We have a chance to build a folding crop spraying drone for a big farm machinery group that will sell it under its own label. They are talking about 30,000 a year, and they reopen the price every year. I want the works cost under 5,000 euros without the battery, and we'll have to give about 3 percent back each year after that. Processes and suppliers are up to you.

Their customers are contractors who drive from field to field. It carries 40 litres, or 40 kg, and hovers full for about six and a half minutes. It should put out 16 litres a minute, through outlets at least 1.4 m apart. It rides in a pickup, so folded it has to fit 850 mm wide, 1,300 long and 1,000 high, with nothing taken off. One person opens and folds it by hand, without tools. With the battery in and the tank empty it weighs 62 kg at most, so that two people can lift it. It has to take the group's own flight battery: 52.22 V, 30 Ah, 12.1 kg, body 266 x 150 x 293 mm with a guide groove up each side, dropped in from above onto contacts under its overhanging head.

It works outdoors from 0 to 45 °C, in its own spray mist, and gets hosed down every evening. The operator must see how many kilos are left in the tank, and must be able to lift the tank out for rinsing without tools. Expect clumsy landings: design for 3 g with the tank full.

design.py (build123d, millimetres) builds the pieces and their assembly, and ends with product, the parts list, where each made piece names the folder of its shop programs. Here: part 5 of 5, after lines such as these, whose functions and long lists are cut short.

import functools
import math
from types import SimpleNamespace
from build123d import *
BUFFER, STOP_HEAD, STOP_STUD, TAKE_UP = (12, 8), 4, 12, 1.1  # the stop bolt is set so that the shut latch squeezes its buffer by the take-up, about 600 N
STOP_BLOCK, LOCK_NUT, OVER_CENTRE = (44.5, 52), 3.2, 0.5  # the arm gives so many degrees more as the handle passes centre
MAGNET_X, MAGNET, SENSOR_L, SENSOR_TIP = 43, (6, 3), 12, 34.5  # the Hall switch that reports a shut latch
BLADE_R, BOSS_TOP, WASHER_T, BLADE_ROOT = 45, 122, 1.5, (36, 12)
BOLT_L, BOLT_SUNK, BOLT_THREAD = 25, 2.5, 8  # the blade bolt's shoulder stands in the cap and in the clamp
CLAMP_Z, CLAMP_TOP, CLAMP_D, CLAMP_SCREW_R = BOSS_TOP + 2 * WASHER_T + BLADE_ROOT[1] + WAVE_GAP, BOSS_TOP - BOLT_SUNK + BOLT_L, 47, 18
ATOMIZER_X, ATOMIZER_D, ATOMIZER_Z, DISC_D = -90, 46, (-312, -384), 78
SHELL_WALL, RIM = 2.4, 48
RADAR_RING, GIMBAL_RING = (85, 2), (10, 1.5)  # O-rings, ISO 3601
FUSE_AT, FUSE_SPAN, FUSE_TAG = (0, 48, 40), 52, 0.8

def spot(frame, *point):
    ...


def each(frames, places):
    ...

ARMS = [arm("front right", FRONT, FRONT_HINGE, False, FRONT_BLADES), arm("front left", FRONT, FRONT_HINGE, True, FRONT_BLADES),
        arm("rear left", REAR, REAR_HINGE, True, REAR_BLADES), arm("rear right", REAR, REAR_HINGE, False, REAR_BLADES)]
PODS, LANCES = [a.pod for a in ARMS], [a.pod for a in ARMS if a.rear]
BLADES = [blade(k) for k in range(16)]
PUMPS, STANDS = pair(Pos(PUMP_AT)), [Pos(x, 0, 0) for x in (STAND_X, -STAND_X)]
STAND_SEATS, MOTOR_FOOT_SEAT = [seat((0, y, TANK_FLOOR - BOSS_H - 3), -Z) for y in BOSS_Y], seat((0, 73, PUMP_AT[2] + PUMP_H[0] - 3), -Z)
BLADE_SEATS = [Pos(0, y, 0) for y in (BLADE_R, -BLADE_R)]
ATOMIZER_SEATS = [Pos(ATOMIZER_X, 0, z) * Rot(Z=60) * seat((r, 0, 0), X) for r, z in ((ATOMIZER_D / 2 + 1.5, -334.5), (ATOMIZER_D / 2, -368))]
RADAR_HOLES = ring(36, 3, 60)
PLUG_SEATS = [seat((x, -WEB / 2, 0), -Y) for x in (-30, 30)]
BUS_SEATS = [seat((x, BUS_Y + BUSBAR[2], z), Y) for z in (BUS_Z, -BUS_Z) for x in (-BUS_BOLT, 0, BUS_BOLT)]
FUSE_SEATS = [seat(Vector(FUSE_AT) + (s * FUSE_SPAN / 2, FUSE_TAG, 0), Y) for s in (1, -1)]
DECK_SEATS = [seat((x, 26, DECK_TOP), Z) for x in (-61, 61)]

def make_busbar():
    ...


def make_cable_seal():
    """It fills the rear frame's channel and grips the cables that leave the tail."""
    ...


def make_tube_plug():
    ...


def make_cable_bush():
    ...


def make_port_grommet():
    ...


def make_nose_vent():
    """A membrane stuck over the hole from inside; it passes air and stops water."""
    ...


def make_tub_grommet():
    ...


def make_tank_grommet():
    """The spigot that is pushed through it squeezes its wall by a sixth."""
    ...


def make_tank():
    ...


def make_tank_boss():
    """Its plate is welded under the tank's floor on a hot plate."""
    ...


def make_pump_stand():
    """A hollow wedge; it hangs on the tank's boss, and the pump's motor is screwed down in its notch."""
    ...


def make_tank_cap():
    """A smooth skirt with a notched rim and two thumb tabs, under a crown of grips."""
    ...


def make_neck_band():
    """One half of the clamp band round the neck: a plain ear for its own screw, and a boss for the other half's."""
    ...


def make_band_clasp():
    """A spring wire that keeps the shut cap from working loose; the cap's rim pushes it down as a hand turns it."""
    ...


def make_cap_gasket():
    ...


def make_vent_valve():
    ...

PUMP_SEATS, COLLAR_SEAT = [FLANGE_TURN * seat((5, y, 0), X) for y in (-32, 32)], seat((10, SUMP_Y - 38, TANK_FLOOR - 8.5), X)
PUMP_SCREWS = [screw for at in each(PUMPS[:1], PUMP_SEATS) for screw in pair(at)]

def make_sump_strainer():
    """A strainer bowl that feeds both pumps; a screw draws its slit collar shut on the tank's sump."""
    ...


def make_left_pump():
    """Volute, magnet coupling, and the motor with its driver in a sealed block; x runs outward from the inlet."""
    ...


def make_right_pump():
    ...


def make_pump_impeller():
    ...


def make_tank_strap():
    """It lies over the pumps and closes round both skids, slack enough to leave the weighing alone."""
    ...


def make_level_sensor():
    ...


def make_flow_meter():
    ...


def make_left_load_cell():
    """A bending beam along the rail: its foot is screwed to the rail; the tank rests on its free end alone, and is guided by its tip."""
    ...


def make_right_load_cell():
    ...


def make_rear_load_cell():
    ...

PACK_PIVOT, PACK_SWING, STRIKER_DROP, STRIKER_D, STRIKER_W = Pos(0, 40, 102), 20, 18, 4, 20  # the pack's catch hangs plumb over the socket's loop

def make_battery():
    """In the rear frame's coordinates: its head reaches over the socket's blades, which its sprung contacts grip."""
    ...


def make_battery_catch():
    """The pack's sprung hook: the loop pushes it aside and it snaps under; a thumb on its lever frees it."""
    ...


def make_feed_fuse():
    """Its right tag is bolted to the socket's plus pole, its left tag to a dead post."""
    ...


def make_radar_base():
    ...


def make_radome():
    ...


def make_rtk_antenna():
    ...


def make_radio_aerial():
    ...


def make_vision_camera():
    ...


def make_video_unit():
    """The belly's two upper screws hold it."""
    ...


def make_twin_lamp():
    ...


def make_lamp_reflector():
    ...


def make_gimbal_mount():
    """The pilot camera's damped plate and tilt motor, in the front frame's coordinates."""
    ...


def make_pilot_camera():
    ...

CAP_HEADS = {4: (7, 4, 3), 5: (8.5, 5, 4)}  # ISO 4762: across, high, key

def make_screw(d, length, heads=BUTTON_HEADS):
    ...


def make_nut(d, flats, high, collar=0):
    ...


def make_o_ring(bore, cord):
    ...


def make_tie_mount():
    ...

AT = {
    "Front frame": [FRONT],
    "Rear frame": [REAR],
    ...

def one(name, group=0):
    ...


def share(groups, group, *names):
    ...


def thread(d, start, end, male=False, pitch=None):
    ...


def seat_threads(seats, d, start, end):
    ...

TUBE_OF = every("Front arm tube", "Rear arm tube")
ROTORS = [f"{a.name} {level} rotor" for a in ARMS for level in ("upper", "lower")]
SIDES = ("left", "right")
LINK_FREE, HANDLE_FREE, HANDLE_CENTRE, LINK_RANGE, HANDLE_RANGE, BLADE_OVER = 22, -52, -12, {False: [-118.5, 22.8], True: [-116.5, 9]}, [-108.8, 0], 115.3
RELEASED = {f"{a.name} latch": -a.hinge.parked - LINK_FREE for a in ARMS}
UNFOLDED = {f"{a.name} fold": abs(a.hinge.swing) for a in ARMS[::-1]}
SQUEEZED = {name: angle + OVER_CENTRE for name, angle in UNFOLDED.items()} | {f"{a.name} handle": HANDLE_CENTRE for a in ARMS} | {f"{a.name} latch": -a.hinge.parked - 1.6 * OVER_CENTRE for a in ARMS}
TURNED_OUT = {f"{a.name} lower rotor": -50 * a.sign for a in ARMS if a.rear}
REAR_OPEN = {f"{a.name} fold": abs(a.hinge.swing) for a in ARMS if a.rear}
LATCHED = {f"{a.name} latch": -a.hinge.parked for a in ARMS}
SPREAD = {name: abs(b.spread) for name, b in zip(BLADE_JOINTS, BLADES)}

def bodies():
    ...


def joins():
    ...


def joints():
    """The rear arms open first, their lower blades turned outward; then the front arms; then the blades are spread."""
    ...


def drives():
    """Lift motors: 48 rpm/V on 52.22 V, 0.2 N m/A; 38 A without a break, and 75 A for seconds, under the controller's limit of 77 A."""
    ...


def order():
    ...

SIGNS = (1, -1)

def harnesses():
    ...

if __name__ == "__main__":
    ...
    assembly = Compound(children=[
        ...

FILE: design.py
        *each(AT["Busbar"], [make_busbar()]),  # Busbar
        *each(AT["Terminal screw"], [make_screw(5, 12, CAP_HEADS)]),  # Terminal screw
        *each(AT["Terminal nut"], [make_nut(5, 8, 4.7, 1.5)]),  # Terminal nut
        *each(AT["Feed fuse"], [make_feed_fuse()]),  # Feed fuse
        *each(AT["Fuse screw"], [make_screw(5, 10, CAP_HEADS)]),  # Fuse screw
        *each(AT["Cable seal"], [make_cable_seal()]),  # Cable seal
        *each(AT["Tube plug"], [make_tube_plug()]),  # Tube plug
        *each(AT["Cable bush"], [make_cable_bush()]),  # Cable bush
        *each(AT["Port grommet"], [make_port_grommet()]),  # Port grommet
        *each(AT["Nose vent"], [make_nose_vent()]),  # Nose vent
        *each(AT["Tub grommet"], [make_tub_grommet()]),  # Tub grommet
        *each(AT["Battery"], [make_battery()]),  # Battery
        *each(AT["Battery catch"], [make_battery_catch()]),  # Battery catch
        *each(AT["Tank"], [make_tank()]),  # Tank
        *each(AT["Tank cap"], [make_tank_cap()]),  # Tank cap
        *each(AT["Neck band"], [make_neck_band()]),  # Neck band
        *each(AT["Band clasp"], [make_band_clasp()]),  # Band clasp
        *each(AT["Band screw"], [make_screw(2.9, 13)]),  # Band screw
        *each(AT["Tie mount"], [make_tie_mount()]),  # Tie mount
        *each(AT["Cap gasket"], [make_cap_gasket()]),  # Cap gasket
        *each(AT["Vent valve"], [make_vent_valve()]),  # Vent valve
        *each(AT["Sump strainer"], [make_sump_strainer()]),  # Sump strainer
        *each(AT["Collar screw"], [make_screw(5, 20, CAP_HEADS)]),  # Collar screw
        *each(AT["Tank boss"], [make_tank_boss()]),  # Tank boss
        *each(AT["Pump stand"], [make_pump_stand()]),  # Pump stand
        *each(AT["Stand screw"], [make_screw(3.5, 13)]),  # Stand screw
        *each(AT["Pump foot screw"], [make_screw(4, 10, CAP_HEADS)]),  # Pump foot screw
        *each(AT["Left pump"], [make_left_pump()]),  # Left pump
        *each(AT["Left impeller"], [make_pump_impeller()]),  # Left impeller
        *each(AT["Right pump"], [make_right_pump()]),  # Right pump
        *each(AT["Right impeller"], [make_pump_impeller()]),  # Right impeller
        *each(AT["Pump screw"], [make_screw(5, 12, CAP_HEADS)]),  # Pump screw
        *each(AT["Level sensor"], [make_level_sensor()]),  # Level sensor
        *each(AT["Tank grommet"], [make_tank_grommet()]),  # Tank grommet
        *each(AT["Tank strap"], [make_tank_strap()]),  # Tank strap
        *each(AT["Flow meter"], [make_flow_meter()]),  # Flow meter
        *each(AT["Meter screw"], [make_screw(5, 12, CAP_HEADS)]),  # Meter screw
        *each(AT["Left load cell"], [make_left_load_cell()]),  # Left load cell
        *each(AT["Right load cell"], [make_right_load_cell()]),  # Right load cell
        *each(AT["Rear load cell"], [make_rear_load_cell()]),  # Rear load cell
        *each(AT["Cell screw"], [make_screw(4, 10)]),  # Cell screw
        *each(AT["Radar base"], [make_radar_base()]),  # Radar base
        *each(AT["Radome"], [make_radome()]),  # Radome
        *each(AT["Radar screw"], [make_screw(4, 12)]),  # Radar screw
        *each(AT["Radar seal"], [make_o_ring(*RADAR_RING)]),  # Radar seal
        *each(AT["RTK antenna"], [make_rtk_antenna()]),  # RTK antenna
        *each(AT["Radio aerial"], [make_radio_aerial()]),  # Radio aerial
        *each(AT["Antenna nut"], [make_nut(6, 10, 3.2)]),  # Antenna nut
        *each(AT["Vision camera"], [make_vision_camera()]),  # Vision camera
        *each(AT["Video unit"], [make_video_unit()]),  # Video unit
        *each(AT["Twin lamp"], [make_twin_lamp()]),  # Twin lamp
        *each(AT["Lamp reflector"], [make_lamp_reflector()]),  # Lamp reflector
        *each(AT["Gimbal mount"], [make_gimbal_mount()]),  # Gimbal mount
        *each(AT["Pilot camera"], [make_pilot_camera()]),  # Pilot camera
        *each(AT["Gimbal screw"], [make_screw(2.9, 9.5)]),  # Gimbal screw
        *each(AT["Gimbal seal"], [make_o_ring(*GIMBAL_RING)]),  # Gimbal seal
    ])

    pieces = {
        "Front frame": {"folder": "front_frame", "material": "aluminium A380", "finish": "#1b1c1e paint"},
        "Rear frame": {"folder": "rear_frame", "material": "aluminium A380", "finish": "#1b1c1e paint"},
        "Left rail": {"folder": "left_rail", "material": "aluminium 6061-T6", "finish": "#1d1e20 anodised"},
        "Right rail": {"folder": "right_rail", "material": "aluminium 6061-T6", "finish": "#1d1e20 anodised"},
        "Cross beam": {"folder": "cross_beam", "material": "aluminium 6061-T6", "finish": "#1d1e20 anodised"},
        "Rail screw with thread lock": {"bought": "ISO7380 M6x10", "material": "stainless steel 304"},
        "Rail dowel": {"bought": "slotted spring pin ISO 8752 8 x 12", "finish": "stainless steel", "material": "stainless spring steel 301", "grams": 3},
        "Beam screw": {"bought": "ISO7380 M5x12", "material": "stainless steel 304"},  # this and every other screw in a metal thread has a locking patch
        "Battery guide": {"folder": "battery_guide", "material": "PA6-GF30", "finish": "#1c1d1f plastic"},
        "Guide screw": {"bought": "ISO7380 M4x8", "material": "stainless steel 304"},
        "Arm cradle": {"folder": "arm_cradle", "material": "PA6-GF30", "finish": "#1c1d1f plastic"},
        "Cradle liner": {"folder": "cradle_liner", "material": "rubber EPDM", "finish": "black rubber"},
        "Cradle screw": {"bought": "ISO7380 M4x8", "material": "stainless steel 304"},
        "Left hoop": {"folder": "left_hoop", "material": "aluminium 6061-T6", "finish": "#1b1c1e paint"},
        "Right hoop": {"folder": "right_hoop", "material": "aluminium 6061-T6", "finish": "#1b1c1e paint"},
        "Leg socket": {"folder": "leg_socket", "material": "PA6-GF30", "finish": "#1c1d1f plastic"},
        "Socket screw": {"bought": "ISO4762 M5x12", "material": "stainless steel 304"},
        "Leg bolt": {"bought": "ISO7380 M5x40", "material": "stainless steel 304"},
        "Leg nut": {"bought": "ISO7040 M5", "material": "stainless steel 304"},

        "Front brace": {"folder": "front_brace", "material": "aluminium 6061-T6", "finish": "#1b1c1e paint"},
        "Rear brace": {"folder": "rear_brace", "material": "aluminium 6061-T6", "finish": "#1b1c1e paint"},
        "Tee cap": {"folder": "tee_cap", "material": "PA6-GF30", "finish": "#1c1d1f plastic"},
        "Tee body": {"folder": "tee_body", "material": "PA6-GF30", "finish": "#1c1d1f plastic"},
        "Tee screw": {"bought": "TAPPING 3.5x13", "material": "stainless steel 304"},
        "Foot half": {"folder": "foot_half", "material": "PA6-GF30", "finish": "#1c1d1f plastic"},
        "Foot screw": {"bought": "TAPPING 2.9x9.5", "material": "stainless steel 304"},
        "Radar hanger": {"folder": "radar_hanger", "material": "PA6-GF30", "finish": "#1c1d1f plastic"},
        "Front right root": {"folder": "front_right_root", "material": "aluminium A380", "finish": "#1b1c1e paint"},
        "Front left root": {"folder": "front_left_root", "material": "aluminium A380", "finish": "#1b1c1e paint"},
        "Rear left root": {"folder": "rear_left_root", "material": "aluminium A380", "finish": "#1b1c1e paint"},
        "Rear right root": {"folder": "rear_right_root", "material": "aluminium A380", "finish": "#1b1c1e paint"},
        "Hinge pin": {"folder": "hinge_pin", "material": "stainless steel 420", "finish": "stainless steel"},
        "Hinge washer": {"bought": "large washer ISO 7093 M6", "finish": "stainless steel", "material": "stainless steel 304", "grams": 3},
        "Hinge screw": {"bought": "ISO7380 M6x12", "material": "stainless steel 304"},
        "Hinge bush": {"bought": "flanged plain bush ISO 3547 10 x 12 x 9, bronze lined with PTFE", "finish": "bronze", "material": "phosphor bronze", "grams": 3.5},
        "Latch link": {"folder": "latch_link", "material": "PA6-GF30", "finish": "#1c1d1f plastic"},
        "Link spacer": {"bought": "spacer sleeve 14 x 10.2 x 15", "finish": "#1c1d1f plastic", "material": "acetal (POM)", "grams": 1.5},
        "Latch handle": {"folder": "latch_handle", "material": "PA6-GF30", "finish": "#1c1d1f plastic"},
        "Handle pin": {"bought": "coiled spring pin ISO 8750 5 x 32", "finish": "stainless steel", "material": "stainless spring steel 301", "grams": 3},
        "Stop bolt": {"bought": "stop bolt M6 x 12 with polyurethane buffer 12 x 8, 95 Shore A", "finish": "stainless steel", "material": "stainless steel 304", "grams": 5, "threads": [thread(6, (0, 0, 0), (0, 0, -STOP_STUD), True)]},
        "Stop buffer": {"bought": "stop bolt M6 x 12 with polyurethane buffer 12 x 8, 95 Shore A", "finish": "black rubber", "material": "TPU", "grams": 1},
        "Stop nut": {"bought": "ISO4035 M6", "material": "stainless steel 304"},
        "Safety catch": {"folder": "safety_catch", "material": "stainless spring steel 301", "finish": "stainless steel", "flexible": True},
        "Catch screw": {"bought": "ISO7380 M4x6", "material": "stainless steel 304"},
        "Latch magnet": {"bought": "MAGNET 6x3"},
        "Latch sensor": {"bought": "Hall sensor M5 x 12, 3.3 V, switches at 3 mT, IP67", "finish": "nickel", "material": "brass", "grams": 2, "threads": [thread(5, (0, 0, -3), (0, 0, -SENSOR_L), True)]},
        "Front arm tube": {"bought": "carbon fibre tube 50 x 46 x 689, cut and drilled", "finish": "#2b2d30 plastic", "material": "carbon fibre", "grams": 329},
        "Rear arm tube": {"bought": "carbon fibre tube 50 x 46 x 804, cut and drilled", "finish": "#2b2d30 plastic", "material": "carbon fibre", "grams": 375},
        "Root screw": {"bought": "ISO7380 M5x8", "material": "stainless steel 304"},
        "Motor cage": {"folder": "motor_cage", "material": "aluminium 6061-T6", "finish": "aluminium"},
        "Cage screw": {"bought": "ISO4762 M5x20", "material": "stainless steel 304"},
        "Clock screw": {"bought": "ISO7380 M5x8", "material": "stainless steel 304"},
        "Pod cover": {"folder": "pod_cover", "material": "foam", "finish": "#202123 plastic"},  # expanded polypropylene
        "Cover screw": {"bought": "shoulder screw 5 x 5, M4, thread lock", "finish": "stainless steel", "material": "stainless steel 304", "grams": 2, "threads": [thread(4, (0, 0, -5), (0, 0, -10), True)]},
        "Motor base": {"folder": "motor_base", "material": "aluminium A380", "finish": "#1b1c1e paint"},
        "Motor screw": {"bought": "ISO4762 M5x12", "material": "stainless steel 304"},
        "Bearing outer ring": {"bought": "BEARING 6805"},
        "Bearing inner ring": {"bought": "BEARING 6805"},
        "Stator": {"bought": "frameless outrunner motor 100 x 33, 48 rpm/V, 52 V 4000 W, sensorless", "finish": "copper", "material": "copper", "grams": 720},
        "Rotor magnets": {"bought": "frameless outrunner motor 100 x 33, 48 rpm/V, 52 V 4000 W, sensorless", "finish": "nickel", "material": "steel", "grams": 200},
        "Rotor yoke": {"folder": "rotor_yoke", "material": "mild steel S235", "finish": "#34373b paint"},
        "Rotor cap": {"folder": "rotor_cap", "material": "aluminium A380", "finish": "#1b1c1e paint"},
        "Rotor shaft": {"folder": "rotor_shaft", "material": "aluminium 7075-T6", "finish": "aluminium"},
        "Circlip": {"bought": "circlip DIN 471 25 x 1.2", "finish": "stainless steel", "material": "stainless spring steel 301", "grams": 2, "flexible": True},
        "Motor fan": {"folder": "motor_fan", "material": "PA6-GF30", "finish": "#1c1d1f plastic"},
        "Fan shroud": {"folder": "fan_shroud", "material": "PA6-GF30", "finish": "#1c1d1f plastic"},
        "Fan screw": {"bought": "ISO7380 M3x6", "material": "stainless steel 304"},
        "Propeller clamp": {"folder": "propeller_clamp", "material": "aluminium A380", "finish": "#1b1c1e paint"},
        "Clamp screw": {"bought": "ISO4762 M4x30", "material": "stainless steel 304"},
        "CCW blade": {"folder": "ccw_blade", "material": "PA6-GF30", "finish": "#e9ecef plastic"},
        "CW blade": {"folder": "cw_blade", "material": "PA6-GF30", "finish": "#e9ecef plastic"},
        "Blade washer": {"bought": "thrust washer 10.5 x 20 x 1.5", "finish": "#e9ecef plastic", "material": "acetal (POM)", "grams": 0.5},
        "Wave washer": {"bought": "curved spring washer 10.5 x 18 x 0.8, 1.9 high", "finish": "stainless steel", "material": "stainless spring steel 301", "grams": 1, "flexible": True},
        "Blade bolt": {"bought": "low-head shoulder screw 10 x 25, M8, thread lock", "finish": "blackened steel", "material": "stainless steel 304", "grams": 22, "threads": [thread(8, (0, 0, -BOLT_L), (0, 0, -BOLT_L - BOLT_THREAD), True)]},
        "Controller saddle": {"folder": "controller_saddle", "material": "PA6-GF30", "finish": "#1c1d1f plastic"},
        "Saddle screw": {"bought": "TAPPING 3.5x13", "material": "stainless steel 304"},
        "Controller case": {"folder": "controller_case", "material": "aluminium A380", "finish": "#1b1c1e paint"},
        "Case screw": {"bought": "TAPPING 2.9x9.5", "material": "stainless steel 304"},
        "Controller board": {"folder": "controller_board", "material": "FR4", "finish": "green"},
        "Thermal pad": {"folder": "thermal_pad", "material": "silicone", "finish": "grey rubber"},  # ceramic-filled gap filler
        "Controller screw": {"bought": "ISO7380 M3x6", "material": "stainless steel 304"},
        "Lamp cap": {"folder": "lamp_cap", "material": "PC", "finish": "clear"},
        "Case sealant": {"bought": "neutral silicone potting resin", "finish": "black rubber", "material": "silicone", "grams": 2.5},
        "Lance spindle": {"folder": "lance_spindle", "material": "stainless steel 304", "finish": "stainless steel"},
        "Lance nut": {"folder": "lance_nut", "material": "PA6-GF30", "finish": "#1c1d1f plastic"},
        "Lance cap": {"folder": "lance_cap", "material": "PA6-GF30", "finish": "#1c1d1f plastic"},
        "Lance body": {"folder": "lance_body", "material": "PA6-GF30", "finish": "#1c1d1f plastic"},
        "Lance screw": {"bought": "TAPPING 2.9x9.5", "material": "stainless steel 304"},
        "Spray valve": {"bought": "solenoid valve 12 V 6 W, 6 mm bore, FKM seals, push-in inlet 8", "finish": "#1c1d1f plastic", "material": "PA6", "grams": 70},
        "Spray hose": {"bought": "silicone hose 13 x 8", "finish": "#c3cfd3 plastic", "material": "silicone", "grams": 11, "tube": 13},
        "Hose clip": {"bought": "spring hose clip 13 mm", "finish": "stainless steel", "material": "stainless spring steel 301", "grams": 2, "flexible": True},
        "Atomizer motor": {"bought": "atomizer motor, brushless with driver, 52 V 100 W, IP67", "finish": "#1c1d1f plastic", "material": "PA6", "grams": 180, "threads": seat_threads(ATOMIZER_SEATS, 3, 0, 7)},
        "Atomizer screw": {"bought": "ISO7380 M3x6", "material": "stainless steel 304"},
        "Atomizer shaft": {"bought": "atomizer motor, brushless with driver, 52 V 100 W, IP67", "finish": "stainless steel", "material": "stainless steel 304", "grams": 6, "threads": [thread(3, (0, 0, ATOMIZER_Z[1] - 11), (0, 0, ATOMIZER_Z[1] - 4))]},
        "Atomizer disc": {"folder": "atomizer_disc", "material": "acetal (POM)", "finish": "#1c1d1f plastic"},
        "Disc screw": {"bought": "ISO7380 M3x6", "material": "stainless steel 304"},
        "Nose mask": {"folder": "nose_mask", "material": "ASA", "finish": "#8f9ba3 plastic"},
        "Nose hood": {"folder": "nose_hood", "material": "ASA", "finish": "#8f9ba3 plastic"},
        "Nose belly": {"folder": "nose_belly", "material": "ASA", "finish": "#8f9ba3 plastic"},
        "Mask gasket": {"folder": "mask_gasket", "material": "foam", "finish": "black rubber"},  # closed-cell EPDM sponge
        "Hood gasket": {"folder": "hood_gasket", "material": "foam", "finish": "black rubber"},  # closed-cell EPDM sponge
        "Tail hood": {"folder": "tail_hood", "material": "ASA", "finish": "#8f9ba3 plastic"},
        "Tail tub": {"folder": "tail_tub", "material": "ASA", "finish": "#8f9ba3 plastic"},
        "Mask screw": {"bought": "TAPPING 2.9x9.5", "material": "stainless steel 304"},
        "Hood screw": {"bought": "TAPPING 2.9x9.5", "material": "stainless steel 304"},
        "Brow screw": {"bought": "ISO7380 M3x25", "material": "stainless steel 304"},
        "Brow washer": {"bought": "NYLON M3"},
        "Brow nut": {"bought": "ISO10511 M3", "material": "stainless steel 304"},
        "Camera bar": {"folder": "camera_bar", "material": "aluminium 5052-H32", "finish": "aluminium"},
        "Belly screw": {"bought": "ISO7380 M4x12", "material": "stainless steel 304"},
        "Tub screw": {"bought": "ISO4762 M5x10", "material": "stainless steel 304"},
        "Deck gasket": {"folder": "deck_gasket", "material": "foam", "finish": "black rubber"},  # closed-cell EPDM sponge
        "Deck screw": {"bought": "ISO7380 M4x10", "material": "stainless steel 304"},
        "Cable boot": {"folder": "cable_boot", "material": "rubber EPDM", "finish": "black rubber"},
        "Coax insert": {"bought": "multiple sealing insert 7 mm, 2 holes 1.4", "finish": "black rubber", "material": "rubber EPDM", "grams": 0.2},
        "Flight board": {"folder": "flight_board", "material": "FR4", "finish": "green"},
        "Spray board": {"folder": "spray_board", "material": "FR4", "finish": "green"},
        "Power board": {"folder": "power_board", "material": "FR4", "finish": "green"},
        "Board screw": {"bought": "TAPPING 2.9x8", "material": "stainless steel 304"},
        "Battery socket": {"bought": "battery blade socket 60 V 600 A with data contacts, latch loop and fuse posts", "finish": "#1c1d1f plastic", "material": "PA6", "grams": 260, "threads": seat_threads(PLUG_SEATS + BUS_SEATS, 5, 3, 13) + seat_threads(FUSE_SEATS, 5, FUSE_TAG, 10.5) + seat_threads(DECK_SEATS, 4, SHELL_WALL, 12)},
        "Socket loop": {"bought": "battery blade socket 60 V 600 A with data contacts, latch loop and fuse posts", "finish": "stainless steel", "material": "stainless steel 304", "grams": 8},
        "Socket bolt": {"bought": "ISO4762 M5x10", "material": "stainless steel 304"},
        "Busbar": {"folder": "busbar", "material": "copper", "finish": "tin"},
        "Terminal screw": {"bought": "ISO4762 M5x12", "material": "stainless steel 304"},
        "Terminal nut": {"bought": "ISO7040 M5", "material": "stainless steel 304"},
        "Feed fuse": {"bought": "bolt-tag fuse 10 x 38, 15 A, 500 V DC, breaks 20 kA", "finish": "tin", "material": "copper", "grams": 12},
        "Fuse screw": {"bought": "ISO4762 M5x10", "material": "stainless steel 304"},
        "Cable seal": {"folder": "cable_seal", "material": "rubber EPDM", "finish": "black rubber"},
        "Tube plug": {"folder": "tube_plug", "material": "rubber EPDM", "finish": "black rubber"},
        "Cable bush": {"folder": "cable_bush", "material": "rubber EPDM", "finish": "black rubber"},
        "Port grommet": {"bought": "rubber grommet 16 mm, 5 holes 3.2", "finish": "black rubber", "material": "rubber EPDM", "grams": 1.5},
        "Nose vent": {"bought": "self-adhesive vent membrane 24 x 16 on a polyester carrier, IP67, 40 L/min at 70 mbar", "finish": "#1d1e20 plastic", "material": "PET", "grams": 0.1},
        "Tub grommet": {"bought": "rubber grommet 8 x 5", "finish": "black rubber", "material": "rubber EPDM", "grams": 0.5},
        "Battery": {"bought": "lithium flight battery 52.22 V 30 Ah with protection, thermistor, power button and sprung catch", "finish": "#3b3e42 plastic", "material": "PC", "grams": 12100},
        "Battery catch": {"bought": "lithium flight battery 52.22 V 30 Ah with protection, thermistor, power button and sprung catch", "finish": "stainless steel", "material": "stainless steel 304", "grams": 20},
        "Tank": {"folder": "tank", "material": "HDPE", "finish": "#d5dadd plastic"},
        "Tank cap": {"folder": "tank_cap", "material": "PP", "finish": "#33363a plastic"},
        "Neck band": {"folder": "neck_band", "material": "PA6-GF30", "finish": "#26282b plastic"},
        "Band clasp": {"folder": "band_clasp", "material": "stainless spring steel 301", "finish": "stainless steel", "flexible": True},
        "Band screw": {"bought": "TAPPING 2.9x13", "material": "stainless steel 304"},
        "Tie mount": {"bought": "adhesive cable tie mount 16 x 12", "finish": "#1c1d1f plastic", "material": "PA6", "grams": 1},
        "Cap gasket": {"folder": "cap_gasket", "material": "foam", "finish": "black rubber"},  # closed-cell EPDM sponge
        "Vent valve": {"bought": "rubber breather valve 12 mm", "finish": "black rubber", "material": "rubber EPDM", "grams": 5},
        "Sump strainer": {"bought": "suction strainer, 50 mesh, with clamp collar and two pump flanges", "finish": "#1c1d1f plastic", "material": "PP", "grams": 170, "threads": seat_threads(PUMP_SCREWS, 5, 5, 15) + seat_threads([COLLAR_SEAT], 5, 11, 20)},
        "Collar screw": {"bought": "ISO4762 M5x20", "material": "stainless steel 304"},
        "Tank boss": {"folder": "tank_boss", "material": "HDPE", "finish": "#d5dadd plastic"},
        "Pump stand": {"folder": "pump_stand", "material": "PA6-GF30", "finish": "#1c1d1f plastic"},
        "Stand screw": {"bought": "TAPPING 3.5x13", "material": "stainless steel 304"},
        "Pump foot screw": {"bought": "ISO4762 M4x10", "material": "stainless steel 304"},
        "Left pump": {"bought": "magnetic drive impeller pump, left hand, brushless motor with driver, 52 V 150 W, 12 L/min, IP67, push-in outlet 12", "finish": "#1c1d1f plastic", "material": "PA6", "grams": 290, "threads": seat_threads([PUMPS[0].inverse() * STANDS[0] * MOTOR_FOOT_SEAT], 4, 3, 11)},
        "Left impeller": {"bought": "magnetic drive impeller pump, left hand, brushless motor with driver, 52 V 150 W, 12 L/min, IP67, push-in outlet 12", "finish": "#1c1d1f plastic", "material": "PA6", "grams": 40},
        "Right pump": {"bought": "magnetic drive impeller pump, right hand, brushless motor with driver, 52 V 150 W, 12 L/min, IP67, push-in outlet 12", "finish": "#1c1d1f plastic", "material": "PA6", "grams": 290, "threads": seat_threads([PUMPS[1].inverse() * STANDS[1] * MOTOR_FOOT_SEAT], 4, 3, 11)},
        "Right impeller": {"bought": "magnetic drive impeller pump, right hand, brushless motor with driver, 52 V 150 W, 12 L/min, IP67, push-in outlet 12", "finish": "#1c1d1f plastic", "material": "PA6", "grams": 40},
        "Pump screw": {"bought": "ISO4762 M5x12", "material": "stainless steel 304"},
        "Level sensor": {"bought": "liquid level sensor 300 mm, 3.3 V", "finish": "#1c1d1f plastic", "material": "PP", "grams": 80},
        "Tank grommet": {"bought": "rubber tank grommet 25 x 19", "finish": "black rubber", "material": "rubber EPDM", "grams": 3},
        "Tank strap": {"bought": "polyester strap 10 x 1.5, 850 long, with hook-and-loop ends", "finish": "#1c1d1f plastic", "material": "PET", "grams": 15, "flexible": True},  # a line sewn across each end shows how far to close it
        "Flow meter": {"bought": "two-channel electromagnetic flow meter 12 V, push-in ports 12 and 8", "finish": "#1c1d1f plastic", "material": "PA6", "grams": 170},
        "Meter screw": {"bought": "ISO4762 M5x12", "material": "stainless steel 304"},
        "Left load cell": {"bought": "load cell 50 kg, left-hand angle mount", "finish": "#1b1c1e paint", "material": "aluminium", "grams": 70},
        "Right load cell": {"bought": "load cell 50 kg, right-hand angle mount", "finish": "#1b1c1e paint", "material": "aluminium", "grams": 70},
        "Rear load cell": {"bought": "load cell 50 kg, flange mount", "finish": "#1b1c1e paint", "material": "aluminium", "grams": 35},
        "Cell screw": {"bought": "ISO7380 M4x10", "material": "stainless steel 304"},
        "Radar base": {"bought": "phased array radar 12 V 12 W", "finish": "#3d4449 paint", "material": "aluminium", "grams": 200, "threads": [thread(4, (x, y, 0), (x, y, 12)) for x, y in RADAR_HOLES]},
        "Radome": {"bought": "phased array radar 12 V 12 W", "finish": "#8f9ba3 plastic", "material": "PC", "grams": 250},
        "Radar screw": {"bought": "ISO7380 M4x12", "material": "stainless steel 304"},
        "Radar seal": {"bought": "ORING 85x2", "material": "rubber EPDM"},
        "RTK antenna": {"bought": "RTK helix antenna with M6 stud and coax socket", "finish": "#8f9ba3 plastic", "material": "ASA", "grams": 35, "threads": [thread(6, (0, 0, 0), (0, 0, -10), True)]},
        "Radio aerial": {"bought": "rod aerial 2.4 and 5.8 GHz with M6 stud", "finish": "#1c1d1f plastic", "material": "PA6", "grams": 10, "threads": [thread(6, (0, 0, 0), (0, 0, -9), True)]},
        "Antenna nut": {"bought": "ISO4035 M6", "material": "stainless steel 304"},
        "Vision camera": {"bought": "fisheye camera module 90 x 106 deg with serial video and power over coax, 12 V 1 W", "finish": "#101114 plastic", "material": "PC", "grams": 8},
        "Video unit": {"bought": "video link 5.8 GHz with stereo processor, five camera inputs and built-in aerials, 12 V 8 W", "finish": "#1d1e20 anodised", "material": "aluminium", "grams": 85},
        "Twin lamp": {"bought": "twin LED spot lamp 12 V 10 W", "finish": "#2a2d31 paint", "material": "aluminium", "grams": 35},
        "Lamp reflector": {"bought": "LED reflector optic 19 mm", "finish": "chrome", "material": "PC", "grams": 2},
        "Gimbal mount": {"bought": "pilot camera on a tilt gimbal motor with encoder, 12 V 4 W", "finish": "#1c1d1f plastic", "material": "PA6", "grams": 70},
        "Pilot camera": {"bought": "pilot camera on a tilt gimbal motor with encoder, 12 V 4 W", "finish": "#1c1d1f plastic", "material": "PA6", "grams": 35},
        "Gimbal screw": {"bought": "TAPPING 2.9x9.5", "material": "stainless steel 304"},
        "Gimbal seal": {"bought": "ORING 10x1.5", "material": "rubber EPDM"},
    }

    product = {
        "name": "Folding coaxial crop spraying drone",
        "yearly": 30000,
        "pieces": pieces,
        "bodies": bodies(),
        "joins": joins(),
        "joints": joints(),
        "stops": [{"joint": f"{a.name} fold", "at": abs(a.hinge.swing) + OVER_CENTRE, "between": [one("Stop buffer", k), one("Hinge pin", 2 * k + 1)]} for k, a in enumerate(ARMS)]
        + [{"joint": f"{a.name} fold", "at": 0, "between": [TUBE_OF[k], one("Cradle liner", k)]} for k, a in enumerate(ARMS)]
        + [{"joint": "battery", "at": 0, "between": ["Battery-1", "Battery guide-1"]}, {"joint": "battery catch", "at": PACK_SWING, "between": ["Battery catch-1", "Battery-1"]}],
        "bends": [bend for k, tube in enumerate(TUBE_OF) for bend in ([one("Cradle liner", k), tube], [one("Stop buffer", k), one("Hinge pin", 2 * k + 1)], share(4, k, "Safety catch", "Latch handle"))]
        + [["Band clasp-1", "Tank cap-1"]],
        "drives": drives(),
        "tools": [{"on": "Tank-1", "at": [0, -35, 540], "payload_kg": 40}],
        "balances": True,
        "tolerances": {name: {"features": [{"at": spot(at, 0, 0, level - 1), "size": "H8", "position": 0.04} for at in BLADE_SEATS]}
                       for name, level in (("Rotor cap", BOSS_TOP), ("Propeller clamp", CLAMP_TOP))},
        "order": order(),
        "harnesses": harnesses(),
        "show": [
            {"move": RELEASED | TURNED_OUT | {f"{a.name} handle": HANDLE_FREE for a in ARMS}, "seconds": 0.5},
            {"move": REAR_OPEN, "seconds": 1},
            {"move": UNFOLDED, "seconds": 1},
            {"move": LATCHED | dict.fromkeys(TURNED_OUT, 0), "seconds": 0.4},
            {"move": SQUEEZED, "seconds": 0.3},
            {"move": {f"{a.name} handle": 0 for a in ARMS} | UNFOLDED | LATCHED, "seconds": 0.2},
            {"move": SPREAD, "seconds": 0.8},
            {"move": {rotor: 1080 * BLADES[2 * k].hand for k, rotor in enumerate(ROTORS)} | {"camera tilt": 60}
             | {f"{side} {what}": turn for side, s in zip(SIDES, SIGNS) for what, turn in (("atomizer", -1080), ("pump", 1080 * s))},
             "seconds": 2, "steady": True},
        ],
        "spec": {"size": [750, 1115, 900], "grams": 52000, "volts": 52.22, "watts": 12000, "run_hours": 0.11, "use": "aircraft, outdoor", "celsius": [0, 45], "rpm": 2500,
                 "flows": [{"of": "water", "bar": 2, "in": spot(at, 0, 0, -223), "out": spot(at, ATOMIZER_X + 14, 0, ATOMIZER_Z[1] - 3), "bore": 5} for at in LANCES]},
    }
